**Background**

People with partial paralysis of one hand often keep some muscle activity in the forearm but can't close or open their fingers. They need a mobile hand exoskeleton glove: a powered aid for the right hand, worn through the day. The other hand is sound and can put the glove on and set it up. A small orthopaedic workshop will build about fifty a year, each to the wearer's measure. It can't keep tooling for single sizes, and two people assemble everything by hand.

**Goals**

- Grasp between thumb, index and middle finger: a full 750 mL bottle (0.78 kg, up to 75 mm across), and small things in a pinch.
- Run from open to shut in 4 s or less, unloaded.
- Open stiff fingers that resist with 0.15 N m at each knuckle.
- Start a grasp without the other hand, and report it by sight and sound.
- Run 6 hours on a charge at 40 grasps an hour.
- Keep the grip if power fails, yet let the other hand free the fingers with a pull of 40 N at most.

**Constraints**

- Everything is carried on the arm: 500 g at most.
- Nothing lies more than 135 mm behind the wrist. Across the forearm, from palm side to back, 140 mm at most.
- The wrist is held straight.
- First wearer: wrist 54 x 62 mm; knuckles 100 mm ahead of it; index 88 mm and middle finger 96 mm long from the knuckle; fingers 16 to 21 mm thick. The three finger joints bend 70, 80 and 45 degrees.
- Dry indoor use, against skin.
- The mains adapter and any electrical skin contact must never be connected together.

The designer's answer:

**What the bottle asks of two fingers**

The bottle weighs 0.78 × 9.81 = 7.7 N. Held by friction alone, at 0.5 on both the finger side and the thumb side, it needs 7.7 N from the two fingers together. Held 125 mm ahead of the wrist, it also bends the wrist with about 0.96 N m. Stiff fingers ask for 0.15 N m at each knuckle in the other direction.

**Cords, with the wearer's bones as the frame**

A hinged linkage over the fingers would need six axes lined up with six joints, anew for each wearer. Cords need no hinges, because the bones take the compression. Each finger gets two closing cords beside its pad and one opening cord over its back, led by two rings and ending at a fingertip cap.

At 15 N a strand, the four closing strands take 60 N. Braided UHMWPE cord of 0.5 mm breaks at 350 N. With the hand shut, a strand turns through an estimated 300 to 350 degrees. At a friction of 0.08 that costs about a third of its pull (1 − e^(−0.08 × 5.2) = 34%), so wherever a closing cord slides round a turn, it runs on bell-mouthed ceramic.

**Two actuators, on opposite sides of the arm**

One actuator with a return spring is lighter. But opening needs up to 30 N, and a spring of that force would take half of the 60 N closing pull. So there are two bought linear actuators, with 50 mm stroke, 60 N and 15 mm/s.

Both could lie on the back, but the closing cords would then go half round the arm, which costs another 22% (1 − e^(−0.08π)). I put one on the palm side and one on the back, each 44 mm from the forearm's axis. The thumb side is left for the control box, where the wearer sees it.

Opening works on a lever of about 13 mm at a shut knuckle: 15 N × 13 mm = 0.20 N m, or about 0.18 after friction.

**The steep cord on the palm**

The closing cords must rise from the rod to the palm. Their guide starts at x = −86, well ahead of the rod eye's furthest point at −69.5. The free span shrinks from 73 to 35 mm, so the stroke moves 38 to 39 mm of cord; the fingers need an estimated 36 to 37. The 1 to 3 mm left must also cover slack and stretch, so full closing has to be measured on a hand.

The cord's angle grows from 25 to 62 degrees, and the side pull reaches 60 × sin 62° = 53 N. With the rod fully out, bush and nut lie only about 5 mm apart and couldn't hold that. The PA12 palm guide therefore carries a trough under the rod. It takes about 94 N because the eye overhangs it, and leaves some 40 N on the bush. That pushes the actuator's nose away from the arm, where its cradle is open, so the rear lug, the cloth pocket and the wide band over it must hold it down. The controller lowers the rod's force with its position, from 55 N at home to about 30 N fully out.

**Stays that hold the wrist and carry the pull**

Cloth would creep under these loads, so each actuator's cradle is screwed to a 6061-T6 stay that runs on to its cord guide. The palm stay is 18 × 3.04 mm. At its front cradle hole, with the rod about 14 mm out and not yet on the trough, the slanting cords bend it with 60 N × 44 mm and the bottle with 7.7 N × 153 mm, or 3.8 N m in all: about 180 MPa on the net section, against a yield of about 240 MPa.

The back stay takes half the pull and is 2.28 mm thick. It steps 14 mm aside near the knuckles, since the opening rod comes out over it.

**A thumb that stays where it is put**

A third motor would add mass for a joint that is set once per task. A fixed thumb suits either the pinch or the bottle. I use a splint that the other hand swings through 45 degrees on a friction pivot. Two disc springs press with an estimated 1200 N, so it slips at 1200 × 0.19 × (6.1 + 3.7) mm = 2.2 N m, or 22 N at a pad 100 mm away. That is well above what the fingertips exert.

**Made to measure without moulds**

At fifty a year, in changing sizes, nothing justifies a mould. The brace is laser cut from 2 mm laminate in flat panels with 8 mm laps, and sewn. It is slit under the arm, so that a stiff hand can be laid in, and three hook tape bands close it. The stays are laser cut and rolled, so each is a strip with wide bends.

Rings and caps are printed in elastic resin, 0.3 mm under the finger's radius, with their channels upright so that they drain. Bare resin and cloth grip a bottle too weakly, so silicone paste is spread on the bench into a primed recess in each cap's pad, 1 mm thick, and over the thumb splint's side toward the fingers. There it crosses the seam, 1 mm thick on the sleeve and 3 mm on the pad, which lies deeper. Guides, cradles and box are sintered in PA12, the palm guide and cradles on their sides, so that the pull runs along the layers.

**Muscle signal, box and charger**

A switch would occupy the other hand, so electrodes in the brace read the forearm muscle. A 2.7 inch display and a buzzer report the grasp.

The electronics draw 80 mA. Forty grasps an hour, with 8 s of running each at up to 0.73 A, add 65 mA. A 1000 mAh pack then lasts 6.9 hours.

The charging socket sits 9.3 mm from the electrode socket. Beside a body of 11.5 mm, an adapter plug thinner than 7 mm would go in, so the electrode plug has one of 15 mm: with half a 5.5 mm barrel that makes 7.5 + 2.75 = 10.3 mm, which leaves no room even for the barrel. Each actuator's lead leaves the rear of its pocket and comes up through a grommet in the box floor. Leads with unlike pins have unlike plugs.

**Letting go without power**

The screw and the gearhead's drag should together hold the rod when the motor stops. The closing cords are looped round a spring cotter in the rod's eye; a pull on its red loop draws it, and the cords fall free wherever the rod stands.

**Building and servicing**

The electrodes are sewn to the brace's panels, and the panels to each other. The guides are screwed to their stays, and the stays sewn in. The thumb splint and cuff follow, then cradles, actuators and pockets. The empty box is screwed to the thumb base through the cuff, the leads are brought in, and boards, battery and lid follow. Rings, caps and cords come last: the cords are tied on the wearer with straight fingers, the closing rod out and the opening rod home. For a hand that rests bent, the opening cords are let out by 7 to 10 mm.

To change an actuator, its cords and its lead are freed, its lug screw comes out and the unit is drawn from the front of its pocket. The box cover unhooks on one side to free the lid.

**Check against the brief**

- Bottle: met by calculation with the silicone facings, if tests on dry and wet bottles confirm their friction. With nearly straight fingers, the middle joint is the weakest: 30 N × 5.7 mm, less about a fifth for friction in that pose, gives 0.14 N m. That is 3.4 N at a pad 40 mm away and about 7 N in all, which would miss the 7.7 N that bare resin and cloth need. At a friction of 0.8, the facings need 7.7 / (2 × 0.8) = 4.8 N, and 7 N holds the bottle down to a friction of 7.7 / (2 × 7) = 0.55. A wrapped bottle also bears on the nearer finger links and the palm, but how much they carry isn't known. The mouth is an estimated 87 mm for a 75 mm bottle.
- Pinch: the index should meet the thumb with the splint at 10 degrees; to be tested.
- Closing time: met, 50 / 15 = 3.3 s unloaded, against 4 s.
- Opening stiff fingers: met by calculation, about 0.18 N m against 0.15, with the pull evenly shared.
- Hands-free start: to be tested, since the muscle signal must be calibrated on each wearer. Display and sound: provided.
- Running time: met by calculation with a new pack, 6.9 hours against 6. Once it holds less than 6 × 145 = 870 mAh, it must be replaced.
- Grip without power: to be tested. A 2 mm lead on a 4 mm screw needs friction above about 0.2 at the thread's mean diameter, or drag in the gearhead. Acetal on steel gives only about 0.1 to 0.2, so that drag must be measured; if it falls short, the actuator needs a brake, which the model lacks.
- Release: an estimated 30 N against 40; to be tested.
- Mass: estimated at 445 g, against 500 g; to be weighed.
- Size: met, about 118 of 135 mm behind the wrist and 120 of 140 mm across, leads included.
- Wrist: not yet shown to stay straight. The palm stay carries about 180 of 240 MPa, but its bend, and fatigue at its hole at 240 grasps a day, must be worked out.
- Adapter and electrodes: missed when an angled adapter plug is already in. Beside the electrode plug no adapter plug goes in, since the two need 10.3 mm and the sockets are 9.3 mm apart. But the electrode plug's pin is 14 mm long, and reaches its socket while the body is still 14.3 mm from the charging socket's face. An angled plug whose head stands out less than that lets the pin in. How deep the first contact lies must be measured before release; if the pin can touch it, a shutter that bares only one socket at a time has to be worked out. The model has no such shutter.
- Dry use: met; the box isn't sealed.
- Against skin: not shown. Suppliers' skin-contact evidence is needed, and the opening cords' 0.2 MPa on the joints must be tried over a day.
- Putting on with one hand: to be tested.

The main open point in the mechanism is at the rods. Nothing shares the pull between the fingers, so an uneven object can load one finger with all of it, and a cord can hang slack by a millimetre or two. Whether one finger bears 60 N must be settled before release; otherwise the rods need a balance beam between the fingers' cords, which isn't in the model. The trough is the most heavily loaded print and should be tested first, together with the lug, pocket and band that hold the closing actuator's nose down.



design.py (build123d, millimetres) builds the pieces and their assembly, and ends with product, the parts list, where each made piece names the folder of its shop programs. Its other words: bodies: what moves as one, the first standing still; joins: how the copies of a body hold; joints: a tree, each at 0 in the pose drawn; after: joints that move first; holds_by: the pair that keeps a setting, or hand, or load; stops: copies that meet at the end of a range; couples: gears, screws, belts and cables; cables: drawn only; order: each copy with the way it comes from, and how far; show: about six seconds of the product at work; stands: false if it is held, hung or bolted down; mounted: what a wall, door or bench holds; along: threaded on before the wire is fixed; flexes: a piece that bends as the hinge; in_place: wound, tied or threaded where it sits; yearly: how many are made in a year; spec: the ratings, loads, sizes and flows of such a product; drives: what moves each axis; tools: tool points with their payload; unit: two parts of one bought reducer or screw. Part 1 of 3:

FILE: design.py
"""Mobile hand exoskeleton glove for the right hand: two linear actuators on the forearm shut and open the index and middle fingers through tendons.

Sizes are measured from the forearm's axis at the wrist: x toward the elbow, y toward the back of the hand, z toward the thumb.
"""

import math
from bisect import bisect
from functools import cache
from itertools import accumulate

from build123d import *


UP, DOWN = (Align.CENTER, Align.CENTER, Align.MIN), (Align.CENTER, Align.CENTER, Align.MAX)
AXIS_Z = 62  # the forearm's axis above the floor

# Brace. Rows are x, y from, y to, z from, z to, and how full the section is (2 is an ellipse).
LAMINATE, CLOTH = 2, 1.5  # plush on foam; stretch cover cloth
STITCH_W, STITCH_DEPTH, HEM = 0.8, 0.25, 7  # a row of stitches sinks into the cloth; its distance from a hemmed edge
EDGE_X, SEAM_X, BRACE_END = -115, -94, 100  # knuckle edge, front edge of the panels on palm and back, rear edge
LAP, TUCK_RAMP, LAP_LIFT = 8, 9, 2.3  # seams are lapped by this allowance; within the ramp a panel dips under its neighbour; the back rises over the palm side
HAND_ROWS = [
    (-124, 13, 36, -59, 34, 3.6),
    (-110, 12, 39, -61, 35, 3.6),
    (-95, 11, 40, -62, 34, 3.6),
    (-81, 2.5, 39.5, -61, 31.5, 3.4),
    (-67, -6, 38, -58, 31.5, 3.2),
    (-54, -14.5, 35.5, -53, 31.5, 3),
    (-40, -23.5, 34, -46, 31.5, 2.9),
    (-24, -28.2, 32, -37, 31.5, 2.8),
    (-8, -28.2, 29.4, -34, 31.5, 2.6),
    (20, -28.2, 29.4, -34, 31.5, 2.6),
    (110, -28.2, 29.4, -34, 31.5, 2.6),
]
BACK_ROWS = [(x, y0, y1, z0, z1 + LAP_LIFT * (x > -60), n) for x, y0, y1, z0, z1, n in HAND_ROWS]
TOP_SEAM, RIDGE_SEAM_Y = (11, 32), -20  # the two seams that run from the thumb to the cuff: y and z, and y
WRIST_LEAN, PALM_LEAN, BACK_LEAN = -5, 1, 7  # the panels are cut at these angles from the top seam, which leaves a slit under the arm
THUMB_OPENING = (-45, 20)  # ahead of this x the palm side ends at this z, under the thumb sleeve
HOOD_EDGE_Y, HOOD_TOP, HOOD_LAST_Y = 14, 40.1, -12  # the hood is open toward the palm, where the fingers fold; its last and the back's run on
HOOD_NOTCH_W, HOOD_NOTCH_FLARE = 5, 40
HAND_BAND_AT, HAND_BAND_SLANT, HAND_BAND_RISE, HAND_BAND_W = (-68, 17, -58), -24, 8, 20  # across the slit, square to the edge of the hand
HAND_BAND = ((-20.2, 22), -83, [11.6, (14, 83), 2, (23.5, 80), 7])  # its start on the palm and its heading; then straights, and arcs by radius and angle

# Thumb. The other hand swings its splint out from the palm, from a pinch to the girth of a bottle
THUMB_ROWS = [
    (-143, -35, -1, 16, 48, 2.2),
    (-110, -33, 5, 18, 50, 2.2),
    (-96, -28, 9, 20, 52, 2.3),
    (-72, -27, 11, 20, 52, 2.3),
    (-52, -26, 11, 20, 49, 2.4),
    (-17, -23, 13, 23, 44, 2.6),  # rounded off before the cuff, so that it can swing
]
THUMB_DOME, THUMB_SEAM_Z, THUMB_FLAP = 17, 34, (-48, -18)  # the sleeve lies above the seam, pad and flap below; x and y where the flap ends
PIVOT, THUMB_AIM, THUMB_SWING = (-35, -5), 7, 45
THUMB_LAP_Z = THUMB_SEAM_Z + 6.5  # the pad's allowance reaches up to here inside the sleeve
THUMB_FACING = ((-150, -102), (-20, 20), (25, 41))  # x, y and z of the silicone on the side toward the fingers
STRAP_AXIS = ((-73, -9, 35), (-97, -10, 35))
STRAP_W, STRAP_T, STRAP_R, STRAP_SLANT, STRAP_TAB_AT, STRAP_ROOT_AT = 23, 1, 18, 12, 25, 130  # the last two in degrees from the top

# Stays, aluminium sheet; a rolled one is a centre line of corners
STAY_T, PALM_STAY_T, STAY_W, STAY_BEND_R, STAY_CORNER_R, STAY_END = 2.28, 3.04, 18, 26, 4, 81
BACK_STAY_W, STAY_TAIL_W = 14, 12
THUMB_BASE_Z, THUMB_BASE_END, THUMB_BASE_WAIST = 31.5, 88, (-8, 16)  # its underside; x and width where it comes under the cuff
PIVOT_HEAD_R, PIVOT_D, PIVOT_L, PIVOT_PLAY, STOP_D, STOP_L, STOP_R = 12, 7.1, 5, 0.25, 3, 5, 10.5
WASHER_D, WASHER_T, SPRING_D, SPRING_BORE, SPRING_T, SPRING_FITTED = 17, 0.5, 15, 5.2, 0.7, 0.97  # a disc spring is 1.25 high when free
SPRING_COUNT = 2  # nested, so that their forces add
THUMB_STAY_Z = THUMB_BASE_Z + STAY_T + WASHER_T + STAY_T / 2
THUMB_STAY = [(PIVOT_HEAD_R, THUMB_STAY_Z), (-16, THUMB_STAY_Z), (-38, 46.5), (-64, 46.5), (-94, 43)]  # x from the pivot, z
THUMB_STAY_TIP_W, LINING_FROM, LINING_W, LINING_T, LINING_DROP, STRIP_END = 12, -24, 26, 1, 1.7, 0.3  # a strip ends that far short of its centre line

# Cuff, bands and pockets
CUFF_T, CUFF_Y, CUFF_Z, CUFF_R = 2, 33, 36, 26  # outside half sizes and corner radius
CUFF_GAP, BAND_SEWN_AT = (12, 27), 66  # degrees up its lower corner on the back: it opens over the brace's slit
CUFF_FRONT, CUFF_PEAK, CUFF_PEAK_FROM_Z, CUFF_END = -10, -15.5, 17, 99
STAY_FACE_Y = CUFF_Y - CUFF_T
PALM_KNEE, PALM_SLOPE, PALM_STAY_RUN = (-34, PALM_STAY_T / 2 - STAY_FACE_Y), 33, 52  # where the stay turns up the palm, how steeply and how far
PALM_STAY = [(STAY_END, PALM_KNEE[1]), PALM_KNEE, tuple(Vector(PALM_KNEE) + Vector(-PALM_STAY_RUN, 0).rotate(Axis.Z, -PALM_SLOPE))[:2]]  # x, y
BACK_KNEE, BACK_SLOPE, BACK_STAY_RUN = (-7, STAY_FACE_Y - STAY_T / 2), 8.7, 80  # the same for the stay on the back of the hand
BACK_STAY = [(STAY_END, BACK_KNEE[1]), BACK_KNEE, tuple(Vector(BACK_KNEE) + Vector(-BACK_STAY_RUN, 0).rotate(Axis.Z, -BACK_SLOPE))[:2]]
JOG_U, JOG_L, PRONG_Z, PRONG_W, PRONG_SCREWS_U = (37, 42), 13, -14, 11, (62, 74)  # up its slope it steps aside from the opening rod, to the guide: where each edge starts to
BACK_POCKET_X, BACK_POCKET_Z, BACK_POCKET_BLEND, PATCH_PLAY = (-42, CUFF_FRONT), 20, 7, 0.1
HEEL_ROWS = [(-76, -15, 45), (-66, -25, 41), (-54, -34, 34), (-42, -39, 21), (-24, -38, 2), (-4, -34, -6)]  # the palm stay's pocket: x, y from, y to
HEEL_X, HEEL_HALF_W, HEEL_FULL, HEEL_MARGIN = (-70, CUFF_FRONT), 17, 2.3, 4
WIDE_BAND_X, WIDE_BAND_W, WIDE_BAND_TAIL, WIDE_BAND_TURN, WIDE_BAND_CORNER_R = 63, 38, 12, 54, 9
NARROW_BAND_X, NARROW_BAND_W = 20, 25
POCKET_FRONT, POCKET_SEAM_X, POCKET_END = 7, 82, 99
POCKET_H, FLAP_H, POCKET_HALF_W, POCKET_R, POCKET_SEAM_H = 20.4, 21.7, 12.7, 7, 14  # outside sizes over the cuff; the flap clears the lug pin's head
FLANGE_W, FOLD_R, POCKET_FLANGE_AT, COVER_FLANGE_AT = 6.5, 1.5 * CLOTH, 16, 28  # pockets and cover are sewn through flanges, which lie so many degrees round the cuff's shoulder
POCKET_CORNER = (45.4, -4, 9)  # y, z and radius of the bend in which the wide band lies on the pocket

# Fingers of the wearer, and what they carry
METACARPAL, FINGER_ROLL = -7, 18  # slope of the back of the hand; the fingers close toward the thumb
LINK_NAMES, JOINT_NAMES = ("base", "mid", "tip"), ("knuckle", "middle joint", "end joint")
FLEX_END = (70, 80, 45)  # knuckle, middle and end joint with the closing rod drawn in
FINGERS = {
    "index": dict(knuckle=(-100, 25, 16), links=(41, 25, 22), bent=(13, 24, 7)),
    "middle": dict(knuckle=(-102, 25, -11.5), links=(46, 28, 22), bent=(22, 24, 7)),
}
IDLE_FINGERS = [  # ring and little finger: joints and tip (x, y), z, radius at root and tip
    ([(-101, 24), (-130, -6), (-139, -28), (-139, -44)], -33, 9, 7.8),
    ([(-98, 23), (-115, -5), (-119, -22), (-117, -35)], -50, 7.6, 7),
]
PALM_GIVE = 1  # ahead of the wrist the hand gives this much under the brace's laps
LINK_R, JOINT_R, JOINT_PLAY = (10.5, 9, 8), (11.2, 9.7, 8.6), 0.05
FOREARM_ROWS = [(100, -28.2, 29.4, -34, 31.5, 2), (122, -41, 30, -37, 32, 2), (160, -54, 28, -42, 33, 2)]
FOREARM_END, CREASES = 150, ((30, 0), (41, 41), (24, 24))  # creases: degrees taken off the link beyond and before each joint
RING_WALL, RING_GRIP = 1.9, 0.3  # radial; the rings are that much under the finger's size
BASE_RING_W, BASE_RING_BACK, BASE_RING_RELIEF = 9, 11.5, 2.5  # width; its middle behind the middle joint; narrowing on the palm side
MID_RING_W, MID_RING_AT = 7.5, 13.5
CAP_RIM, CAP_GUIDE_L, CAP_VENT_D = 4.5, MID_RING_W, 1.5
FACING_T, FACING_BED, CAP_FACING = 1, 1.2, (-7, -4, 10)  # silicone; its bed in a cap, over the finger's radius; x of its rear end, y up to which it goes round the tip, and width
CAP_TAPE_END = 0.5 - CAP_RIM - CAP_GUIDE_L
CHANNEL_D, GUIDE_R = 1.96, 2.1  # a channel stretches over its liner
SIDE_GUIDE_ANGLE, SIDE_GUIDE_LIFT, BACK_GUIDE_LIFT = (62, 57, 52), (1.6, 1.6, 2.8), (2.6, 3.6, 2.8)  # base ring, middle ring, cap
TAPE_W, TAPE_T, TAPE_SQUEEZE, TAPE_BEND_R, TAPE_LEAD = 7, 1, 0.1, 6, 0.8  # elastic tape over the back of a finger's joints; its groove in rings and cap squeezes it
TAPE_LAYERS = (1, 2, 1)  # both tapes run right through the middle ring, the end joint's next to the skin
TAPE_BEHIND = {1: BASE_RING_BACK + BASE_RING_W / 2, 2: FINGERS["middle"]["links"][1] - MID_RING_AT + MID_RING_W / 2}  # how far each reaches from its joint
TAPE_AHEAD = {1: [-MID_RING_AT - MID_RING_W / 2], 2: [TAPE_LEAD - CAP_RIM, CAP_TAPE_END]}
TACK_D, TACK_PITCH = 1, (3.6, 5)  # four holes in each ring and cap, through which the tapes are sewn on

# Tendons: braided UHMWPE cord that breaks at 350 N and carries 15 N a strand. Wherever it turns, it runs on bell-mouthed ceramic
TENDON_D, TENDON_LOOK, CRIMP_D, CRIMP_L = 0.5, "#8a8c90 fabric", 3, 3
LINER_D, LINER_BORE, LINER_FLANGE_D, LINER_FLANGE_T = 2, 0.8, 2.8, 0.5  # in the rings and caps
LINER_LIP_R, LINER_FLANGE_LIP_R, LINER_FLARE = 1.2, 2, 55  # its two mouths, and the angle through which they open
EYELET_D, EYELET_BORE, EYELET_L, EYELET_FLANGE_D, EYELET_FLANGE_T = 3, 1.3, 3, 4.8, 1  # in the guides on palm and back
EYELET_LIP_R, EYELET_RIM_R = 1.3, 0.4
TENDON_OVER = {1: 11.7, 2: 11}  # the opening tendon's height over the middle and the end joint
TIE_R, TIE_PITCH, TIE_TURNS, TIE_TAIL = 1.5, 0.9, 4, 2
TIE_AT, TIE_SLOPES = ((-7.5, 5.9), (-10, 0)), (-45, 0)  # on the closing and the opening rod end; the opening knot lies on the axis, so that the pull keeps that rod off the back stay
DUCTS = {  # a finger's way through a guide, from its mouth toward the rod to its mouth toward the finger
    ("palm", "index"): ((-86, -13, 3), (-94, 7, 21.5)), ("palm", "middle"): ((-86, -13, -2.6), (-96, 7, -6)),
    ("back", "index"): ((-83, 43, 2.8), (-107, 41.5, 11)), ("back", "middle"): ((-83, 43, -2.8), (-108, 42, -15)),
}
DUCT_D, DUCT_BORE, STITCH_D = 5.2, EYELET_D + 0.2, 1.5

# Guides. On the palm, u runs up the stay from its knee, and v outward from its middle
GUIDE_FLOOR, GUIDE_FLOOR_FROM, GUIDE_SCREWS_U = 3, 8, (14, 42)
CHEEK_Z, CHEEK_TOP = (3.7, 5.7), [(-22, -37.6), (-46, -37.6), (-54, -33.5), (-66, -24), (-86, -10)]  # the two walls that carry the ducts; x, y
REST_X, REST_Y, REST_SLOT, REST_PLAY = (-44, -35), -42, 5, 0.2  # on them the closing rod lies in a trough, which takes its side load
BUTTRESS_L, BUTTRESS_Y = 14, (-33.5, -30.5, -20)  # the rod wedges the trough apart, so each half is propped out to the stay's edge: y of the buttress's top, shoulder and foot
APRON, APRON_STITCHES = [(46, -5.7), (54, -14), (66, -14), (66, 20), (46, 5.7)], [(57, -11), (62, -11), (63, 1.5), (63, 6)]  # u, z
BACK_PLATE, BACK_PLATE_Y = [(-83, -8), (-83, 13), (-106, 14), (-106, -21), (-88, -21), (-88, -8)], 41.4  # x, z
BACK_STITCHES = [(-92, 10.8), (-88, 10.8), *[(-103, z) for z in (-7, -2, 3)]]
EAR_T, EAR_FROM, EAR_RAMP = 4.5, 57, 9  # the back guide's ear, which lies on the stay

# Linear actuator, along x from the face of its end cap
NOSE_X, ACTUATOR_Y, STROKE, LEAD = -15.5, 44, 50, 2
CLOSING_OUT, OPENING_OUT = 37, 3  # how far each rod stands out
CLOSING_PAYOUT, OPENING_PAYOUT = 4, 36  # what one rod pays out while the other is drawn home
PINCH, PINCH_THUMB = 11.4, 10  # the closing rod's way until the index pad meets the thumb, which is set out that far
TUBE_W, TUBE_BORE, END_CAP_T, END_CAP_L, TUBE_END = 12, 10.4, 1.5, 5, 60
ROD_D, ROD_BORE, ROD_L, NUT_L, SPIGOT_L, SCREW_D, JOURNAL_D = 9, 6, 55, 5, 5, 4, 3
ROD_END_L, ROD_END_W, ROD_END_H, ROD_END_R, ROD_EYE_X, EYE_D, EYE_CHAMFER = 8, 8, 7, 2, -4, 4, 0.6
CLIP_D, CLIP_RING_R, CLIP_RING_Z, CLIP_TIP_Z, CLIP_CATCH = 1.2, 2.6, -13, 6, 0.7  # the spring cotter that holds the closing tendons
RELEASE_CORD_D, RELEASE_LOOP_R, RELEASE_LEAN = 1, 9, 10  # the loop on it, for a finger of the other hand
HOUSING_FROM, HOUSING_TO, HOUSING_W, HOUSING_H, HOUSING_WALL = 56, 97.5, 15, 18, 1.2
LUG_X, LUG_END, LUG_W, LUG_T = 101, 106, 10, 7.8
BEARING_X, BEARING_D, BEARING_W = 61, 7, 3
GEARHEAD_X, GEARHEAD_L, MOTOR_L, MOTOR_D, MOTOR_FLATS = 66, 9, 18, 12, 10
MOTOR_BOSS_D, MOTOR_BOSS_L, BRUSH_CAP_L = 5, 1.5, 1.5
TRACK_T, TRACK_W, LEAD_Z, TIGHT = 0.5, 5, 7, 0.04  # TIGHT: interference of pressed parts and plugs

# Cradle
CRADLE_FROM, CRADLE_TO, CRADLE_T, CRADLE_SCREWS_X = 14, 94, 2.5, (28, 74)
CRADLE_PLAY, BOSS_D, SADDLE_L, SADDLE_H, CLEVIS_W = 0.3, 10, 6, 8, 11
RIB_END, RIB_T, RIB_H, RIB_LEAD = 88, 1.7, 12, 4
PIN_L, PIN_THREAD_L, PIN_HEAD_D, PIN_HEAD_H, PIN_INSERT_D, PIN_INSERT_L = 14, 4, 6, 2, 4, 4
PIN_SEAT = PIN_INSERT_L + PIN_L  # over the cuff: the pin's shoulder seats on its insert
CRADLE_WINDOW = (51, 32, 13)  # in its floor: x, length and width
BOSS_HOLE_D = BOSS_D + 0.4  # in the cuff
STANDOFF_D, STANDOFF_L, M3_CLEAR, M3_HEAD_D, M3_DRILL = 4.2, 4, 3.4, 6.72, 2.5
PILOT_D = STANDOFF_D + 0.3  # a boss is centred by the standoff, and bears on the stay round it

# Control box, from the middle of its underside
BOX_X, COVER_L, COVER_W, OPENING_L, OPENING_W, OPENING_R, BINDING_T, FRONT_FLAP_ANGLE, COVER_SEAM, COVER_SLOT_W = 56, 110, 58, 97, 49, 1, 1, 82, 2.5, 11
COVER_FLANGE_L = CUFF_END - BOX_X + COVER_L / 2
SHELL_L, SHELL_W = COVER_L - 2 * CLOTH - 0.2, COVER_W - 2 * CLOTH - 0.2
SHELL_H, SHELL_WALL, SHELL_R, LID_T, LIP_H, WINDOW_T = 25, 1.6, 3, 2.4, 1.2, 1
FACE_Z = SHELL_H + LID_T + WINDOW_T
SKIRT_Z = CUFF_Z - CUFF_R + math.sqrt(CUFF_R**2 - (COVER_W / 2 - CLOTH - CUFF_Y + CUFF_R) ** 2) - CUFF_Z  # where the cover meets the cuff
SADDLES_X, SADDLE_T = (-44, 34), 2
BOX_SCREWS_X, BOX_FLOOR_PAD = (-47.5, 26), 2.3  # through the floor into the thumb base
LID_SCREW_PITCH, LID_BOSS_D, LID_BOSS_H, WINDOW_NOTCH = (SHELL_L - 8, SHELL_W - 8), 6.4, 7, 8
INSERT_D, INSERT_L, POST_D, M2_CLEAR, M2_HEAD_D = 3, 3, 6, 2.3, 4.48  # the standard hole of an M2 heat-set insert, whose knurl is larger
SCREEN_AT, SCREEN_OPENING = (-5.5, 4.7), (64, 33)  # round the 61.4 x 30.7 lit area of a 2.7 inch panel
DISPLAY_AT, DISPLAY_GLASS, DISPLAY_PLAY, DISPLAY_FRAME = (SCREEN_AT[0], 3), (73, 41.9, 2), 0.3, 1
ROCKER_X, ROCKER_BEZEL, ROCKER_BODY, ROCKER_PINS = 40, (15, 21, 2), (12.7, 19, 11), 6.1
ROCKER_PANEL_T = 2.2  # window and lid together, within the reach of its catches
BOARD_T, BOARD_R, BOARD_HOLE_D = 1.2, 1, 2.2
BATTERY_X, BATTERY, PAD_T, BAY_H = -16, (52, 34, 11), 2, 6  # the main board squeezes the pad by 30%
MAIN_AT, MAIN_SIZE, MAIN_HOLES = (-11, 0, 14), (48, 50), (20, 43)
EMG_AT, EMG_SIZE, EMG_HOLES = (28, 5, 4.5), (28, 36), [(-10.5, 14.5), (-10.5, -14.5), (10.5, -3)]
JACK_AT, JACK_BODY, JACK_NOSE = (4, 12), (6, 14.5, 5), 2.5  # 3.5 mm socket on the EMG board
JACK_PEGS_Y, JACK_PEG_HOLE_D = (2.5, -4.5), 1.7
PLUG_NECK_D, PLUG_D, PLUG_TOP_D, PLUG_END_Y, PLUG_PIN = 6.5, 15, 8, 56, (3.5, 14)  # the body leaves no room for a barrel in the charging socket
SOUND_AT, SOUND_PITCH, SOUND_D = (-29, 18), 3.5, 2  # x, z in the back-side wall, by the buzzer
CHARGE_AT, CHARGE_D, CHARGE_NUT = (35, 17), 8, (10, 2)  # x, z in the back-side wall: the electrode plug covers the way in
GROMMET_AT, GROMMET_HOLE, GROMMET_BORE, GROMMET_D = (45.5, 19.5), 9, 2.4, 11.5  # the hole passes a lead's plug, and the bore grips its wires
CONNECTOR = {"GH": dict(pitch=1.25, ends=4.5, depth=(-1.6, 2.45), high=4.25), "PH": dict(pitch=2, ends=5.9, depth=(-1.6, 4.4), high=5.5)}  # JST, side entry
PLUG_OUT = 2
# Leads with unlike pins have unlike plugs, so that none goes into a socket where it would do harm
SOCKETS = {  # board, family, ways, place on the board, the way it faces along x
    "closing": ("main", "GH", 5, (20.5, -19), 1), "opening": ("main", "GH", 5, (20.5, 19), 1),
    "power": ("main", "PH", 4, (18.5, -6.5), 1), "signal": ("main", "GH", 3, (20.5, 6.4), 1),
    "battery": ("main", "PH", 3, (-18.5, -11), -1), "display": ("main", "GH", 4, (-20.5, 2), -1),
    "emg": ("emg", "GH", 3, (-9.5, -1.6), 1),
}
ELECTRODE_D, ELECTRODE_T, ELECTRODES_X = 10, 2.5, (80, 60)  # 20 apart over the finger flexors
ELECTRODE_AT, REFERENCE_AT = (-19.2, 20.2, 49), (23.7, 12.5, -72)  # y, z and lean; the reference lies on the back, clear of the seam
WIRE_D, POWER_WIRE_D, ELECTRODE_WIRE_D = 0.9, 1.3, 1.3


# ---------------------------------------------------------------- lofted bodies

def section(x, y0, y1, z0, z1, n, mid):
    """The outline across X at x: y0 to y1 wide at height mid, z0 to z1 high."""
    y, half, edges = (y0 + y1) / 2, (y1 - y0) / 2, []
    for high in (z1 - mid, z0 - mid):
        turns = [k * math.pi / 400 for k in range(401)]
        rise = [math.sin(t) ** (2 / n) if 0 < k < 400 else 0 for k, t in enumerate(turns)]
        fine = [Vector(x, y + half * math.copysign(abs(math.cos(t)) ** (2 / n), math.cos(t)), mid + high * r) for t, r in zip(turns, rise)]
        run = [0, *accumulate((b - a).length for a, b in zip(fine, fine[1:]))]
        spots = [(bisect(run, s := run[-1] * k / 12) - 1, s) for k in range(1, 12)]
        points = [fine[0], *(fine[i] + (fine[i + 1] - fine[i]) * ((s - run[i]) / (run[i + 1] - run[i])) for i, s in spots), fine[-1]]
        ways = [Vector(0, 0, way * math.copysign(run[-1] / 12, high)) for way in (1, -1)]
        edges.append(Edge.make_spline(points, ways, parameters=list(range(13)), scale=False))
    return Wire(edges)


def domed(row, depth):
    """Rows that close the first one with a dome."""
    x, y0, y1, z0, z1, n, mid = row
    y = (y0 + y1) / 2
    return [(x + depth * (1 - math.sqrt(1 - f * f)), y + (y0 - y) * f, y + (y1 - y) * f, mid + (z0 - mid) * f, mid + (z1 - mid) * f, n, mid)
            for f in (0.12, 0.2, 0.3, 0.4, 0.5, 0.6, 0.7, 0.8, 0.87, 0.93, 0.97, 0.99, 1)]


def even(rows, step):
    """Rows at even steps, on curves that pass through the given ones and never overshoot them."""
    steps = [math.hypot(b[0] - a[0], max(abs(v - u) for u, v in zip(a[1:5], b[1:5]))) for a, b in zip(rows, rows[1:])]
    rates = [[(v - u) / h for u, v in zip(a, b)] for a, b, h in zip(rows, rows[1:], steps)]
    slopes = [rates[0], *([2 * p * q / (p + q) if p * q > 0 else 0 for p, q in zip(a, b)] for a, b in zip(rates, rates[1:])), rates[-1]]
    out, count = [], round(sum(steps) / step) + 1
    for i in range(count):
        s, k = i * sum(steps) / (count - 1), 0
        while k < len(steps) - 1 and s > steps[k]:
            s, k = s - steps[k], k + 1
        t, h = s / steps[k], steps[k]
        out.append([(1 + 2 * t) * (1 - t) ** 2 * a + t * (1 - t) ** 2 * h * p + t * t * (3 - 2 * t) * b + t * t * (t - 1) * h * q
                    for a, b, p, q in zip(rows[k], rows[k + 1], slopes[k], slopes[k + 1])])
    return out


def inset(row, before, after, wall):
    """The row of the room inside a wall, which is as thick on slopes and in the corners as on the flat."""
    sides = [row[i] + wall * math.hypot(1, (after[i] - before[i]) / (after[0] - before[0])) * (1 if i % 2 else -1) for i in range(1, 5)]
    reach = (row[2] - row[1] + row[4] - row[3]) / 2
    corner = (2 ** (-1 / row[5]) * reach - math.sqrt(2) * wall) / (reach - 2 * wall)
    return row[0], *sides, -1 / math.log2(corner), row[6]


def insets(rows, wall_at):
    return [inset(r, rows[max(k - 1, 0)], rows[min(k + 1, len(rows) - 1)], wall_at(r[0])) for k, r in enumerate(rows)]


def ease(beyond, width):
    """1 on a ridge, falling smoothly to 0 within width beyond it."""
    return (1 + math.cos(math.pi * min(max(beyond / width, 0), 1))) / 2


def body(rows, wall=0.0, dome=0, at=Plane.XY, tuck=None):
    """A smooth solid along X through rows. With wall: the room inside it. dome closes both ends.
    tuck is an x and a way along x: from there on, the body lies one layer of laminate further in."""
    rows = insets([(*r[:6], r[6] if len(r) > 6 else (r[3] + r[4]) / 2) for r in rows], lambda x: wall)
    if dome:
        rows = domed((rows[0][0] + wall, *rows[0][1:]), dome - wall) + rows[1:-1] + domed((rows[-1][0] - wall, *rows[-1][1:]), wall - dome)[::-1]
    rows = even(rows, 3 if dome else 5 if tuck else 7)
    if tuck:
        rows = insets(rows, lambda x: LAMINATE * ease((tuck[0] - x) * tuck[1], TUCK_RAMP))
    return Solid.make_loft([at * section(*r) for r in rows])


def arm_body(rows, wall=0.0, palm_y=None, tuck=None):
    """A body whose halves are palm and back; palm_y draws that half out to there."""
    turned = [(x, -z1, -z0, palm_y or y0, y1, n, (y0 + y1) / 2) for x, y0, y1, z0, z1, n in rows]
    return body(turned, wall, at=Plane(origin=(0, 0, 0), x_dir=(1, 0, 0), z_dir=(0, 1, 0)), tuck=tuck)


@cache
def hand_skin(wall=0.0):
    return arm_body(HAND_ROWS, wall)


@cache
def palm_skin(wall=0.0):
    return arm_body(HAND_ROWS[1:-3], wall, tuck=(THUMB_OPENING[0], 1))


@cache
def back_skin(wall=0.0):
    return arm_body(BACK_ROWS, wall, HOOD_LAST_Y, (SEAM_X + LAP, -1))


@cache
def thumb_skin(wall=0.0):
    return body([(*row, THUMB_SEAM_Z - 0.5) for row in THUMB_ROWS], wall, THUMB_DOME)


@cache
def hood_skin(wall=0.0):
    return arm_body(HAND_ROWS[:4], wall, HOOD_LAST_Y)


@cache
def heel_skin(wall=0.0):
    return body([(*row, -HEEL_HALF_W, HEEL_HALF_W, HEEL_FULL) for row in HEEL_ROWS], wall)


def within(x=(-300, 300), y=(-300, 300), z=(-300, 300)):
    """The block to which a formed panel is trimmed."""
    return Solid.make_box(x[1] - x[0], y[1] - y[0], z[1] - z[0], Plane((x[0], y[0], z[0])))


def along_x(x):
    return Plane.YZ.offset(x)


def along_y(y):
    """A sketch plane at y that looks along +y: its axes are z and x."""
    return Plane.ZX.offset(y)


def laid_line(start, heading, steps):
    """The middle of a strip: from start, straights by their length and arcs by radius and angle."""
    at, way = Vector(start), Vector(1, 0).rotate(Axis.Z, heading)
    with BuildLine() as line:
        for step in steps:
            edge = JernArc(at, way, *step) if isinstance(step, tuple) else PolarLine(at, step, direction=way)
            at, way = edge @ 1, edge % 1
    return line.wire()


def strip(line, thickness, plane, length):
    """Cloth that is folded to a line on that plane."""
    with BuildPart() as cloth:
        with BuildSketch(plane):
            with BuildLine():
                add(line)
            trace(line_width=thickness)
        extrude(amount=length)
    return cloth.part


# ---------------------------------------------------------------- brace

@cache
def fine_rows():
    return even(BACK_ROWS, 0.25)


def stitches(row, under):
    """The furrow that a row of stitches draws into a cloth: what lies in the block row and outside the body under."""
    return row - under


def across_seam(x):
    """The block of a row of stitches along the middle of the lap that starts at x."""
    return within(x=(x + (LAP - STITCH_W) / 2, x + (LAP + STITCH_W) / 2))


def panel_block(lean, x, y, top=300):
    """A block that leans from the top seam."""
    return Pos(0, *TOP_SEAM) * Rot(lean, 0, 0) * within(x, y, (-300, top - TOP_SEAM[1]))


def panel(skin, block, rows=(), layer=0):
    """The part of a shell of laminate that lies in a block, with its rows of stitches."""
    furrows = [stitches(row, skin(STITCH_DEPTH)) for row in rows]
    with BuildPart() as cloth:
        add(skin(layer * LAMINATE))
        add(block, mode=Mode.INTERSECT)
        for room in (skin((layer + 1) * LAMINATE), *furrows):
            add(room, mode=Mode.SUBTRACT)
    return cloth.part


def make_brace():
    """The palm side of wrist and forearm. Along the thumb side its allowance lies under the back; under the arm a slit runs between them from end to end."""
    ridge = within((THUMB_OPENING[0] + LAP, CUFF_FRONT), (RIDGE_SEAM_Y - STITCH_W, RIDGE_SEAM_Y), (0, 300))
    return panel(hand_skin, panel_block(WRIST_LEAN, (THUMB_OPENING[0], BRACE_END), (-300, LAP)), [ridge, across_seam(THUMB_OPENING[0]) & within(z=(-300, THUMB_OPENING[1]))])


def make_brace_palm():
    """Its allowance lies under the wrist's panel."""
    return panel(palm_skin, panel_block(PALM_LEAN, (SEAM_X, THUMB_OPENING[0] + LAP), (-300, 0), THUMB_OPENING[1]))


def make_brace_back():
    """Its allowance lies under the hood."""
    seam = within((THUMB_OPENING[0], CUFF_FRONT), (TOP_SEAM[0] + (LAP - STITCH_W) / 2, TOP_SEAM[0] + (LAP + STITCH_W) / 2), (0, 300))
    return panel(back_skin, panel_block(BACK_LEAN, (SEAM_X, BRACE_END), (0, 300)), [seam])


def hand_band_place():
    return Location(HAND_BAND_AT) * Rot(0, 0, HAND_BAND_SLANT) * Rot(0, -HAND_BAND_RISE, 0)


def make_hand_band():
    """A straight strip of hook tape: sewn to the brace's back, it crosses the slit and hooks onto the palm side."""
    return strip(laid_line(*HAND_BAND), CLOTH, along_x(-HAND_BAND_W / 2), HAND_BAND_W)


def hood_notches(wall=0.0):
    """Where the opening tendons go down to the fingers; they flare toward the hand."""
    depth, slope = 4 * LAMINATE, math.radians(HOOD_NOTCH_FLARE)
    wider = depth * math.tan(slope) + wall / math.cos(slope)
    with BuildPart() as notches:
        with BuildSketch(along_y(HOOD_TOP - depth)):
            with Locations([(DUCTS["back", finger][1][2], EDGE_X) for finger in FINGERS]):
                SlotOverall(2 * (HEM + wider), HOOD_NOTCH_W + 2 * wider, rotation=90)
        extrude(amount=depth + LAMINATE, taper=HOOD_NOTCH_FLARE)
    return notches.part


def make_knuckle_hood():
    """Hemmed at its edge, and lapped over the brace's back; the rims of its notches are turned up."""
    rows = [within((EDGE_X + HEM, EDGE_X + HEM + STITCH_W), (0, HOOD_TOP - 2 * LAMINATE)), across_seam(SEAM_X)]
    furrows = [stitches(row, hood_skin(STITCH_DEPTH)) for row in rows]
    with BuildPart() as hood:
        add(hood_skin())
        add(hood_notches(LAMINATE))
        add(within((EDGE_X, SEAM_X + LAP), (HOOD_EDGE_Y, HOOD_TOP)), mode=Mode.INTERSECT)
        for room in (hood_skin(LAMINATE), hood_notches(), *furrows):
            add(room, mode=Mode.SUBTRACT)
    return hood.part


def stay_line(corners):
    return Wire(FilletPolyline(*corners, radius=STAY_BEND_R).edges())


def skin_y(x, z):
    """The outside of the brace's back there."""
    _, y0, y1, z0, z1, n = min(fine_rows(), key=lambda row: abs(row[0] - x))
    return (y0 + y1) / 2 + (y1 - y0) / 2 * (1 - abs((2 * z - z0 - z1) / (z1 - z0)) ** n) ** (1 / n)


def back_pocket_form():
    """The underside of the sewn-on patch, which lies on the brace and rises over the stay."""
    line = stay_line(BACK_STAY)
    crest = [line @ (k / 400) + (line % (k / 400)).rotate(Axis.Z, -90) * (STAY_T / 2 + PATCH_PLAY) for k in range(401)]

    def lift(x, z):
        over = min(crest, key=lambda p: abs(p.X - x))
        return (over.Y - skin_y(over.X, z)) * ease(abs(z) - BACK_STAY_W / 2, BACK_POCKET_BLEND)

    grid_x, grid_z = ([low - 3 + (high - low + 6) * k / count for k in range(count + 1)] for (low, high), count in ((BACK_POCKET_X, 15), ((-BACK_POCKET_Z, BACK_POCKET_Z), 40)))
    return Face.make_surface_from_array_of_points([[Vector(x, skin_y(x, z) + lift(x, z), z) for z in grid_z] for x in grid_x], tol=0.1)


def make_back_stay_pocket():
    underside, row = back_pocket_form(), (BACK_POCKET_Z + BACK_STAY_W / 2 + BACK_POCKET_BLEND) / 2
    furrows = [stitches(within(y=(0, 300), z=(z - STITCH_W / 2, z + STITCH_W / 2)), back_skin(STITCH_DEPTH - CLOTH)) for z in (-row, row)]
    with BuildPart() as cloth:
        thicken(underside, CLOTH, normal_override=(0, 1, 0))
        add(within(x=BACK_POCKET_X, z=(-BACK_POCKET_Z, BACK_POCKET_Z)), mode=Mode.INTERSECT)
        add(furrows, mode=Mode.SUBTRACT)
    return cloth.part


def heel_cloth(side):
    """It covers one edge of the stay on the heel of the hand, from its seam on the brace up to the palm guide's cheek."""
    block = within(x=HEEL_X, y=(-300, 0), z=sorted(side * z for z in (CHEEK_Z[1] + PATCH_PLAY, HEEL_HALF_W + HEEL_MARGIN)))
    seam = stitches(within(z=sorted(side * (HEEL_HALF_W + z) for z in (0.5, 0.5 + STITCH_W))), hand_skin(STITCH_DEPTH - CLOTH))
    with BuildPart() as cloth:
        add([heel_skin() & block, hand_skin(-CLOTH) & block])
        for room in (heel_skin(CLOTH), hand_skin(), seam):
            add(room, mode=Mode.SUBTRACT)
    return cloth.part


def make_palm_stay_pocket():
    return heel_cloth(1)


def make_lower_stay_pocket():
    return heel_cloth(-1)


def wrist_stay_plan(width, front):
    """A wrist stay's blank, from its rear end; front are the corners of its other end. Behind the cradle's first screw the moment falls off, and the strip with it."""
    with BuildSketch() as plan:
        taper = STAY_END - CRADLE_SCREWS_X[0] - BOSS_D / 2
        Polygon((0, -STAY_TAIL_W / 2), (taper, -width / 2), *front, (taper, width / 2), (0, STAY_TAIL_W / 2), align=None)
        fillet(plan.vertices().filter_by(lambda v: abs(v.X - taper) > 1), STAY_CORNER_R)
        with Locations([(STAY_END - x, 0) for x in CRADLE_SCREWS_X]):
            Circle(STANDOFF_D / 2, mode=Mode.SUBTRACT)
    return plan.sketch


def square_end(length, width):
    return [(length, -width / 2), (length, width / 2)]


def along_stay():
    """Looks along +y; its axes run from a wrist stay's rear end toward the hand, and along z."""
    return Plane((STAY_END, 0, 0), x_dir=(-1, 0, 0), z_dir=(0, 1, 0))


def palm_plane(v=0.0):
    """Parallel to the palm stay's slope, v outside its middle: its axes are u and -z."""
    up = Vector(-1, 0).rotate(Axis.Z, -PALM_SLOPE)
    outward = up.rotate(Axis.Z, 90)
    return Plane(Vector(PALM_KNEE) + outward * v, x_dir=up, z_dir=outward)


def guide_screw_places(v):
    return [Location(palm_plane(v)) * Pos(u, 0) for u in GUIDE_SCREWS_U]


def make_palm_stay():
    """A strip rolled to the wrist, with two holes for clinch standoffs and two tapped ones for its guide."""
    line, plan = stay_line(PALM_STAY), wrist_stay_plan(STAY_W, square_end(3 * STAY_END, STAY_W))
    blank = strip(line, PALM_STAY_T, Plane.XY.offset(-STAY_W / 2), STAY_W)
    with BuildPart() as stay:
        add(blank)
        fillet(stay.edges().filter_by(lambda e: abs(e.length - PALM_STAY_T) < 1e-3 and (e.center() - line @ 1).length < STAY_W / 2 + 1e-3), STAY_CORNER_R)
        with BuildSketch(along_stay()):
            add(plan)
        extrude(amount=CUFF_Y + 20, both=True, mode=Mode.INTERSECT)
        with Locations(guide_screw_places(PALM_STAY_T / 2)):
            Hole(1.5, PALM_STAY_T)  # M3
    return stay.part


def back_plane(v=0.0):
    """Parallel to the back stay's slope, v outside its middle: its axes are u, from the knee, and z."""
    up = Vector(-1, 0).rotate(Axis.Z, -BACK_SLOPE)
    outward = up.rotate(Axis.Z, -90)
    return Plane(Vector(BACK_KNEE) + outward * v, x_dir=up, z_dir=outward)


def prong_screw_places(v):
    return [Location(back_plane(v)) * Pos(u, PRONG_Z) for u in PRONG_SCREWS_U]


def back_stay_plan():
    """Its whole blank, from the rear end, and how far along it the knee lies."""
    knee = stay_line(BACK_STAY).length - BACK_STAY_RUN
    lower, upper = ([(knee + u, side * BACK_STAY_W / 2), *[(knee + end, PRONG_Z + side * PRONG_W / 2) for end in (u + JOG_L, BACK_STAY_RUN)]] for u, side in zip(JOG_U, (-1, 1)))
    with BuildSketch() as plan:
        add(wrist_stay_plan(BACK_STAY_W, lower + upper[::-1]))
        with Locations([(knee + u, PRONG_Z) for u in PRONG_SCREWS_U]):
            Circle(STANDOFF_D / 2, mode=Mode.SUBTRACT)
    return plan.sketch, knee


def make_back_stay():
    """It runs from the cradle to the back guide, so that the opening tendons' pull stays out of the cloth; four holes take clinch standoffs."""
    plan, knee = back_stay_plan()
    blank = strip(stay_line(BACK_STAY), STAY_T, Plane.XY.offset(-2 * BACK_STAY_W), 4 * BACK_STAY_W)
    slope = back_plane().shift_origin(back_plane().from_local_coords((-knee, 0)))
    halves = [extrude(plane * plan, CUFF_Y + 20, both=True) & within(x=x) for plane, x in ((along_stay(), (BACK_KNEE[0], 300)), (slope, (-300, BACK_KNEE[0])))]
    with BuildPart() as stay:
        add(halves)
        add(blank, mode=Mode.INTERSECT)
    return stay.part


# ---------------------------------------------------------------- tendon guides

def duct_mouths(side, finger):
    """Both ends of a duct, each with z pointing out of it."""
    rear, front = map(Vector, DUCTS[side, finger])
    return [Location(Plane(rear, z_dir=rear - front)), Location(Plane(front, z_dir=front - rear))]


def ducts(side, d, past=0.0):
    """Both fingers' ducts on that side, as rods that reach past their mouths."""
    return [limb((a * Pos(0, 0, past)).position, (b * Pos(0, 0, past)).position, d / 2, d / 2) for a, b in (duct_mouths(side, finger) for finger in FINGERS)]


def eyelet_rooms(side):
    """Room for each eyelet's flange, and for the cord that leaves it."""
    return [mouth * Solid.make_cylinder(DUCT_D / 2 - 0.1, 5) for finger in FINGERS for mouth in duct_mouths(side, finger)]


def make_palm_guide():
    """Screwed to the palm stay and sewn to the brace, it takes what the closing tendons exert where they turn.
    They run free from the rod to its ducts, which two cheeks carry, and the rod slides in a trough on these.
    The ducts begin well ahead of the rod's furthest reach, so that its whole stroke moves cord, and end close under the knuckles, where the fingers need least."""
    face, stay = PALM_STAY_T / 2, stay_line(PALM_STAY)
    (rear, front), (other_rear, other_front) = ([palm_plane().to_local_coords(Vector(p)) for p in DUCTS["palm", finger]] for finger in FINGERS)
    top = Plane(DUCTS["palm", "index"][0], z_dir=Vector(0, 0, 1).cross(Vector(DUCTS["palm", "index"][1]) - Vector(DUCTS["palm", "index"][0])))
    with BuildPart() as guide:
        with BuildSketch(palm_plane(-8)):  # the ducts' bed
            Polygon((rear.X, rear.Y), (front.X - 1, front.Y), (front.X - 1, other_front.Y), (rear.X, other_rear.Y), align=None)
        extrude(amount=rear.Z + 8)
        split(bisect_by=top, keep=Keep.BOTTOM)
        with BuildSketch(palm_plane(-8)) as apron:
            Polygon(*[(u, -z) for u, z in APRON[::-1]], align=None)
            fillet(apron.vertices().group_by(Axis.X)[-1], 3)
        extrude(amount=face + GUIDE_FLOOR + 8)
        with BuildSketch(palm_plane(face)), Locations((GUIDE_FLOOR_FROM, 0)):
            Rectangle(rear.X - GUIDE_FLOOR_FROM, 2 * CHEEK_Z[1], align=(Align.MIN, Align.CENTER))
        extrude(amount=GUIDE_FLOOR)
        for z in (CHEEK_Z[0], -CHEEK_Z[1]):
            with BuildSketch(Plane.XY.offset(z)) as cheek:
                Polygon((CHEEK_TOP[0][0], PALM_KNEE[1]), PALM_KNEE, PALM_STAY[-1], *CHEEK_TOP[::-1], align=None)
                fillet(cheek.vertices().filter_by(lambda v: CHEEK_TOP[-1][0] < v.X < REST_X[0] and v.Y < CHEEK_TOP[-1][1]), 15)
            extrude(amount=CHEEK_Z[1] - CHEEK_Z[0], dir=(0, 0, 1))
        for z in (REST_SLOT / 2, -CHEEK_Z[1]):
            with BuildSketch(Plane.XY.offset(z)):  # with ramps for the rod end
                Polygon((REST_X[0] - 3, PALM_KNEE[1] + 8), (REST_X[0] - 3, CHEEK_TOP[0][1] + 1), (REST_X[0] + 1, REST_Y), (REST_X[1] - 3, REST_Y),
                        (REST_X[1], CHEEK_TOP[0][1]), (REST_X[1], PALM_KNEE[1]), align=None)
            extrude(amount=CHEEK_Z[1] - REST_SLOT / 2, dir=(0, 0, 1))
        with BuildSketch(along_x(REST_X[1])):  # the buttresses, under the cloth
            Polygon((BUTTRESS_Y[0], CHEEK_Z[1]), (BUTTRESS_Y[2], CHEEK_Z[1]), (BUTTRESS_Y[2], STAY_W / 2), (BUTTRESS_Y[1], STAY_W / 2), align=None)
            mirror(about=Plane.XZ)
        extrude(amount=BUTTRESS_L, dir=(-1, 0, 0))
        with BuildSketch(along_x(REST_X[0] - 3)):
            with Locations((-ACTUATOR_Y, 0)):
                Circle(ROD_D / 2 + REST_PLAY)
        extrude(amount=REST_X[1] - REST_X[0] + 3, mode=Mode.SUBTRACT)
        with BuildSketch():  # seat of the stay
            with BuildLine():
                add(stay)
            trace(line_width=PALM_STAY_T)
        extrude(amount=2 * STAY_W, both=True, mode=Mode.SUBTRACT)
        with Locations(palm_plane(face)):
            Box(PALM_STAY_RUN + CRADLE_PLAY, 4 * STAY_W, 12, align=(Align.MIN, Align.CENTER, Align.MAX), mode=Mode.SUBTRACT)
        add(ducts("palm", DUCT_D))
        add([*ducts("palm", DUCT_BORE, 1), *eyelet_rooms("palm")], mode=Mode.SUBTRACT)
        add(hand_skin(-PATCH_PLAY), mode=Mode.SUBTRACT)
        with Locations(guide_screw_places(face + GUIDE_FLOOR)):
            CounterSinkHole(M3_CLEAR / 2, M3_HEAD_D / 2, GUIDE_FLOOR, 90)
        with Locations(palm_plane()), Locations([(u, -z) for u, z in APRON_STITCHES]):
            Cylinder(STITCH_D / 2, 24, mode=Mode.SUBTRACT)
    return guide.part


def make_back_guide():
    """Its ear is screwed to the back stay, and the hood is sewn to its plate. It gathers the opening tendons on the rod's line, so that the whole stroke reaches the fingers."""
    face, tip = STAY_T / 2, BACK_STAY_RUN + CRADLE_PLAY
    with BuildPart() as guide:
        with BuildSketch(along_y(BACK_PLATE_Y)) as plate:
            Polygon(*[point[::-1] for point in BACK_PLATE[::-1]], align=None)
            fillet(plate.vertices(), 2)
            with Locations([point[::-1] for point in BACK_STITCHES]):
                Circle(STITCH_D / 2, mode=Mode.SUBTRACT)
        extrude(amount=10, dir=(0, -1, 0))
        with BuildSketch(Plane(back_plane().from_local_coords((0, PRONG_Z)), x_dir=back_plane().x_dir, z_dir=(0, 0, -1))) as ear:
            Polygon((EAR_FROM, face), (tip, face), (tip, -3 * face), (tip + EAR_RAMP, -3 * face), (tip + EAR_RAMP, -face), (tip, face + EAR_T), (EAR_FROM, face + EAR_T), align=None)
            fillet(ear.vertices().group_by(Axis.Y)[-1], 2)
        extrude(amount=PRONG_W / 2, both=True)
        with Locations(prong_screw_places(face)):  # the standoffs centre it
            Cylinder(PILOT_D / 2, CUFF_T, align=UP, mode=Mode.SUBTRACT)
        with Locations(prong_screw_places(face + EAR_T)):
            CounterSinkHole(M3_CLEAR / 2, M3_HEAD_D / 2, EAR_T, 90)
        add(ducts("back", DUCT_D))
        add([*ducts("back", DUCT_BORE, 1), *eyelet_rooms("back")], mode=Mode.SUBTRACT)
        add(hand_skin(), mode=Mode.SUBTRACT)
    return guide.part


def make_eyelet():
    """z = 0 is the underside of its flange."""
    with BuildPart() as eyelet:
        Cylinder(EYELET_D / 2, EYELET_L, align=DOWN)
        Cylinder(EYELET_FLANGE_D / 2, EYELET_FLANGE_T, align=UP)
        Hole(EYELET_BORE / 2)
        fillet(eyelet.faces().sort_by(Axis.Z)[-1].outer_wire().edges(), EYELET_RIM_R)
        fillet(eyelet.faces().sort_by(Axis.Z)[-1].inner_wires()[0].edges(), EYELET_LIP_R)
    return eyelet.part


# ---------------------------------------------------------------- thumb splint

def thumb_place():
    """On the pivot, with -x along the thumb."""
    return Location((*PIVOT, 0), (0, 0, THUMB_AIM))


def make_thumb_sleeve():
    """The row of stitches round its edge goes through the pad's allowance, and hems the rest."""
    row = (THUMB_SEAM_Z + THUMB_LAP_Z - STITCH_W) / 2
    return panel(thumb_skin, within(z=(THUMB_SEAM_Z, 300)), [within(z=(row, row + STITCH_W))])


def make_thumb_pad():
    """It lies one layer further in: its allowances go under the sleeve, round the tip, and under the flap."""
    return panel(thumb_skin, within(x=(-300, SEAM_X + LAP), z=(-300, THUMB_LAP_Z)), layer=1)


def make_thumb_flap():
    """Lapped over the pad. It is open toward the sleeve, so that the thumb goes in, and the strap draws it shut."""
    return panel(thumb_skin, within((SEAM_X, THUMB_FLAP[0]), (-300, THUMB_FLAP[1]), (-300, THUMB_SEAM_Z)), [across_seam(SEAM_X)])


def make_thumb_facing():
    """Silicone across the seam: it covers the sleeve's edge, and fills the step down to the pad."""
    with BuildPart() as facing:
        add(thumb_skin(-FACING_T))
        add(within(*THUMB_FACING), mode=Mode.INTERSECT)
        for room in (thumb_skin(LAMINATE), thumb_skin() & within(z=(THUMB_SEAM_Z, 300))):
            add(room, mode=Mode.SUBTRACT)
    return facing.part

def strap_place():
    """On the thumb's axis: x toward its tip, z up."""
    root, tip = map(Vector, STRAP_AXIS)
    way = (tip - root).normalized()
    return Location(Plane((root + tip) / 2, x_dir=way, z_dir=Vector(0, 0, 1) - way * way.Z))


def strap_outline():
    """The strap's flat: x round the thumb from the middle of its round tab, y along the thumb. Gives its four corners and the tab's tip."""
    way = Vector(1, 0).rotate(Axis.Z, STRAP_SLANT)
    across = Vector(-way.Y, way.X) * (STRAP_W / 2)
    run = math.radians(STRAP_ROOT_AT - STRAP_TAB_AT) * (STRAP_R + STRAP_T / 2)
    root = [p + way * ((run - p.X) / way.X) for p in (across, -across)]
    return [root[0], across, way * (-STRAP_W / 2), -across, root[1]]


def make_thumb_strap():
    """Hook tape, rolled round the thumb sleeve."""
    def rolled(p, r):
        angle = math.radians(STRAP_TAB_AT) + p.X / (STRAP_R + STRAP_T / 2)
        return Vector(p.Y, r * math.sin(angle), r * math.cos(angle))
    a, b, tip, c, d = strap_outline()
    rim = [Edge.make_line(a, b), Edge.make_three_point_arc(b, tip, c), Edge.make_line(c, d), Edge.make_line(d, a)]
    with BuildPart() as strap:
        with BuildSketch(Plane.XY.rotated((120, 0, 0))):
            with Locations((0, STRAP_R + STRAP_T / 2)):
                Rectangle(3 * STRAP_W, STRAP_T)
        revolve(axis=-Axis.X, revolution_arc=200)
        outlines = [Wire([Edge.make_spline([rolled(e @ (k / 16), r) for k in range(17)]) for e in rim]) for r in (STRAP_R - 2, STRAP_R + STRAP_T + 2)]
        split(bisect_by=Shell.make_loft(outlines, ruled=True), keep=Keep.BOTH)
    return strap.solids().sort_by(SortBy.VOLUME)[0]


def stop_at():
    """The stop pin, behind the pivot."""
    return Vector(PIVOT) + Vector(STOP_R, 0).rotate(Axis.Z, THUMB_AIM + THUMB_SWING / 2)


def make_thumb_base():
    """It lies under the cuff, and carries the box and the thumb's pivot."""
    with BuildPart() as base:
        with BuildSketch():
            with BuildLine():
                CenterArc(PIVOT, WASHER_D / 2 + 2, 0, 360)
                CenterArc((THUMB_BASE_WAIST[0], 0), THUMB_BASE_WAIST[1] / 2, 0, 360)
            make_hull()
            with Locations((THUMB_BASE_WAIST[0], 0)):
                Polygon((0, -THUMB_BASE_WAIST[1] / 2), (THUMB_BASE_END - THUMB_BASE_WAIST[0], -BOSS_D / 2), (THUMB_BASE_END - THUMB_BASE_WAIST[0], BOSS_D / 2), (0, THUMB_BASE_WAIST[1] / 2), align=None)
        extrude(amount=STAY_T)
        fillet(base.edges().filter_by(Axis.Z).group_by(Axis.X)[-1], STAY_CORNER_R)
        for d, places in [(PIVOT_D, [PIVOT]), (STOP_D, [stop_at()]), (STANDOFF_D, [(BOX_X + x, 0) for x in BOX_SCREWS_X])]:
            with Locations(places):
                Hole(d / 2)
    return base.part


def thumb_stay_plan(length):
    """From the pivot along -x. The two ends of a notch in its head meet the stop pin."""
    with BuildSketch() as plan:
        Polygon((0, -STAY_W / 2), (0, STAY_W / 2), (THUMB_STAY[2][0], STAY_W / 2), (-length, THUMB_STAY_TIP_W / 2), (-length, -THUMB_STAY_TIP_W / 2), (THUMB_STAY[2][0], -STAY_W / 2), align=None)
        fillet(plan.vertices().group_by(Axis.X)[0], STAY_CORNER_R)
        Circle(PIVOT_HEAD_R)
        SlotArc(Edge.make_circle(STOP_R, start_angle=-THUMB_SWING / 2, end_angle=THUMB_SWING / 2), STOP_D + 0.1, mode=Mode.SUBTRACT)
        with BuildLine():
            rim = [Vector(r, 0).rotate(Axis.Z, way * (THUMB_SWING / 2 + math.degrees((STOP_D + 0.1) / 2 / STOP_R))) for way in (-1, 1) for r in (STOP_R, 2 * PIVOT_HEAD_R)]
            Polyline(rim[0], rim[1], rim[3], rim[2], close=True)
        make_face(mode=Mode.SUBTRACT)
        Circle((PIVOT_D + PIVOT_PLAY) / 2, mode=Mode.SUBTRACT)
    return plan.sketch


def rolled_strip(corners, thickness, plan):
    """A strip that is rolled to the thumb's rise, and has that outline from above."""
    side = stay_line(corners)
    with BuildPart() as rolled:
        with BuildSketch(Plane.XZ):
            with BuildLine():
                add(side)
            trace(line_width=thickness)
        extrude(amount=LINING_W, both=True)
        with BuildSketch():
            add(plan)
        extrude(amount=2 * THUMB_SEAM_Z, mode=Mode.INTERSECT)
    return rolled.part


def make_thumb_stay():
    return rolled_strip(THUMB_STAY, STAY_T, thumb_stay_plan(-THUMB_STAY[-1][0] - STRIP_END))


def lining_side():
    slope = (THUMB_STAY[2][1] - THUMB_STAY[1][1]) / (THUMB_STAY[2][0] - THUMB_STAY[1][0])
    return [(x, z - LINING_DROP) for x, z in [(LINING_FROM, THUMB_STAY[1][1] + slope * (LINING_FROM - THUMB_STAY[1][0])), *THUMB_STAY[2:]]]


def lining_plan(length):
    with BuildSketch() as plan:
        Polygon((0, -LINING_W / 2), (0, LINING_W / 2), (-length, STAY_W / 2), (-length, -STAY_W / 2), align=None)
        fillet(plan.vertices(), STAY_CORNER_R)
    return plan.sketch


def make_thumb_lining():
    # Sewn into the sleeve along both edges, it holds the thumb stay and keeps it off the skin
    return rolled_strip(lining_side(), LINING_T, Pos(LINING_FROM - STRIP_END, 0) * lining_plan(LINING_FROM - THUMB_STAY[-1][0] - 2 * STRIP_END))


def make_disc_spring():
    with BuildPart() as spring:
        with BuildSketch(Plane.XZ):
            Polygon((SPRING_BORE / 2, SPRING_FITTED - SPRING_T), (SPRING_D / 2, 0), (SPRING_D / 2, SPRING_T), (SPRING_BORE / 2, SPRING_FITTED), align=None)
        revolve(axis=Axis.Z)
    return spring.part


# ---------------------------------------------------------------- cuff, bands, pockets

def cuff_line():
    """The middle of the cuff's cloth, as y and z."""
    r, top, side = CUFF_R - CUFF_T / 2, CUFF_Y - CUFF_R, CUFF_Z - CUFF_R
    with BuildLine() as line:
        edge = CenterArc((top, -side), r, CUFF_GAP[1] - 90, 90 - CUFF_GAP[1])
        for half, turn in [(side, 90), (top, 90), (side, 90), (top, CUFF_GAP[0])]:
            edge = PolarLine(edge @ 1, 2 * half, direction=edge % 1)
            edge = JernArc(edge @ 1, edge % 1, r, turn)
    return line.wire()


def band_line(wide):
    """Sewn to the cuff behind, a band crosses its opening; the wide one goes on over the palm-side pocket."""
    r, centre = CUFF_R + CLOTH / 2, Vector(CUFF_Y - CUFF_R, CUFF_R - CUFF_Z)
    heading = Vector(-1, 0).rotate(Axis.Z, BAND_SEWN_AT)
    span, step = Vector(-POCKET_CORNER[0] + centre.X, POCKET_CORNER[1] - centre.Y), r - POCKET_CORNER[2] - CLOTH / 2
    leave = math.degrees(math.asin(step / span.length) + math.atan2(span.Y, -span.X))
    with BuildLine() as line:
        sewn = JernArc(centre + Vector(0, -r).rotate(Axis.Z, BAND_SEWN_AT), heading, r, -BAND_SEWN_AT)
        under = PolarLine(sewn @ 1, 2 * centre.X, direction=sewn % 1)
        corner = JernArc(under @ 1, under % 1, r, -leave if wide else -BAND_SEWN_AT)
        if wide:
            free = PolarLine(corner @ 1, math.sqrt(span.length**2 - step**2), direction=corner % 1)
            over = JernArc(free @ 1, free % 1, r - step, -WIDE_BAND_TURN)
            PolarLine(over @ 1, WIDE_BAND_TAIL, direction=over % 1)
    return line.wire()


def ahead_of_cuff(back=0.0):
    """All that lies before the cuff's front edge, or before a line that far behind it. The edge reaches further under the box."""
    with BuildPart() as region:
        with BuildSketch(Plane.XZ), Locations((back, 0)):
            Polygon((CUFF_PEAK - 1, -50), (CUFF_FRONT, -50), (CUFF_FRONT, CUFF_PEAK_FROM_Z), (CUFF_PEAK, CUFF_Z), (CUFF_PEAK - 1, CUFF_Z + 1), align=None)
        extrude(amount=50, both=True)
    return region.part


def make_cuff():
    line, front = cuff_line(), ahead_of_cuff()
    under = extrude(along_x(CUFF_PEAK) * RectangleRounded(2 * (CUFF_Y - STITCH_DEPTH), 2 * (CUFF_Z - STITCH_DEPTH), CUFF_R - STITCH_DEPTH), 50)
    hem = stitches(ahead_of_cuff(HEM + STITCH_W) - ahead_of_cuff(HEM), under)
    with BuildPart() as cuff:
        with BuildSketch(along_x(CUFF_PEAK)):
            with BuildLine():
                add(line)
            trace(line_width=CUFF_T)
        extrude(amount=CUFF_END - CUFF_PEAK)
        add(front, mode=Mode.SUBTRACT)
        add(hem, mode=Mode.SUBTRACT)
        with BuildSketch(along_y(0)):
            with Locations([(0, x) for x in CRADLE_SCREWS_X]):
                Circle(BOSS_HOLE_D / 2)
        extrude(amount=50, both=True, mode=Mode.SUBTRACT)
        with Locations([(BOX_X + x, 0, CUFF_Z) for x in BOX_SCREWS_X]):
            Hole(BOSS_HOLE_D / 2, 2 * CUFF_T)
    return cuff.part


def band(wide, width):
    blank = strip(band_line(wide), CLOTH, along_x(-width / 2), width)
    with BuildPart() as tape:
        add(blank)
        if wide:
            fillet(tape.edges().filter_by(lambda e: abs(e.length - CLOTH) < 1e-3).sort_by(Axis.Y)[:2], WIDE_BAND_CORNER_R)
    return tape.part


def make_wide_band():
    return band(True, WIDE_BAND_W)


def make_narrow_band():
    return band(False, NARROW_BAND_W)
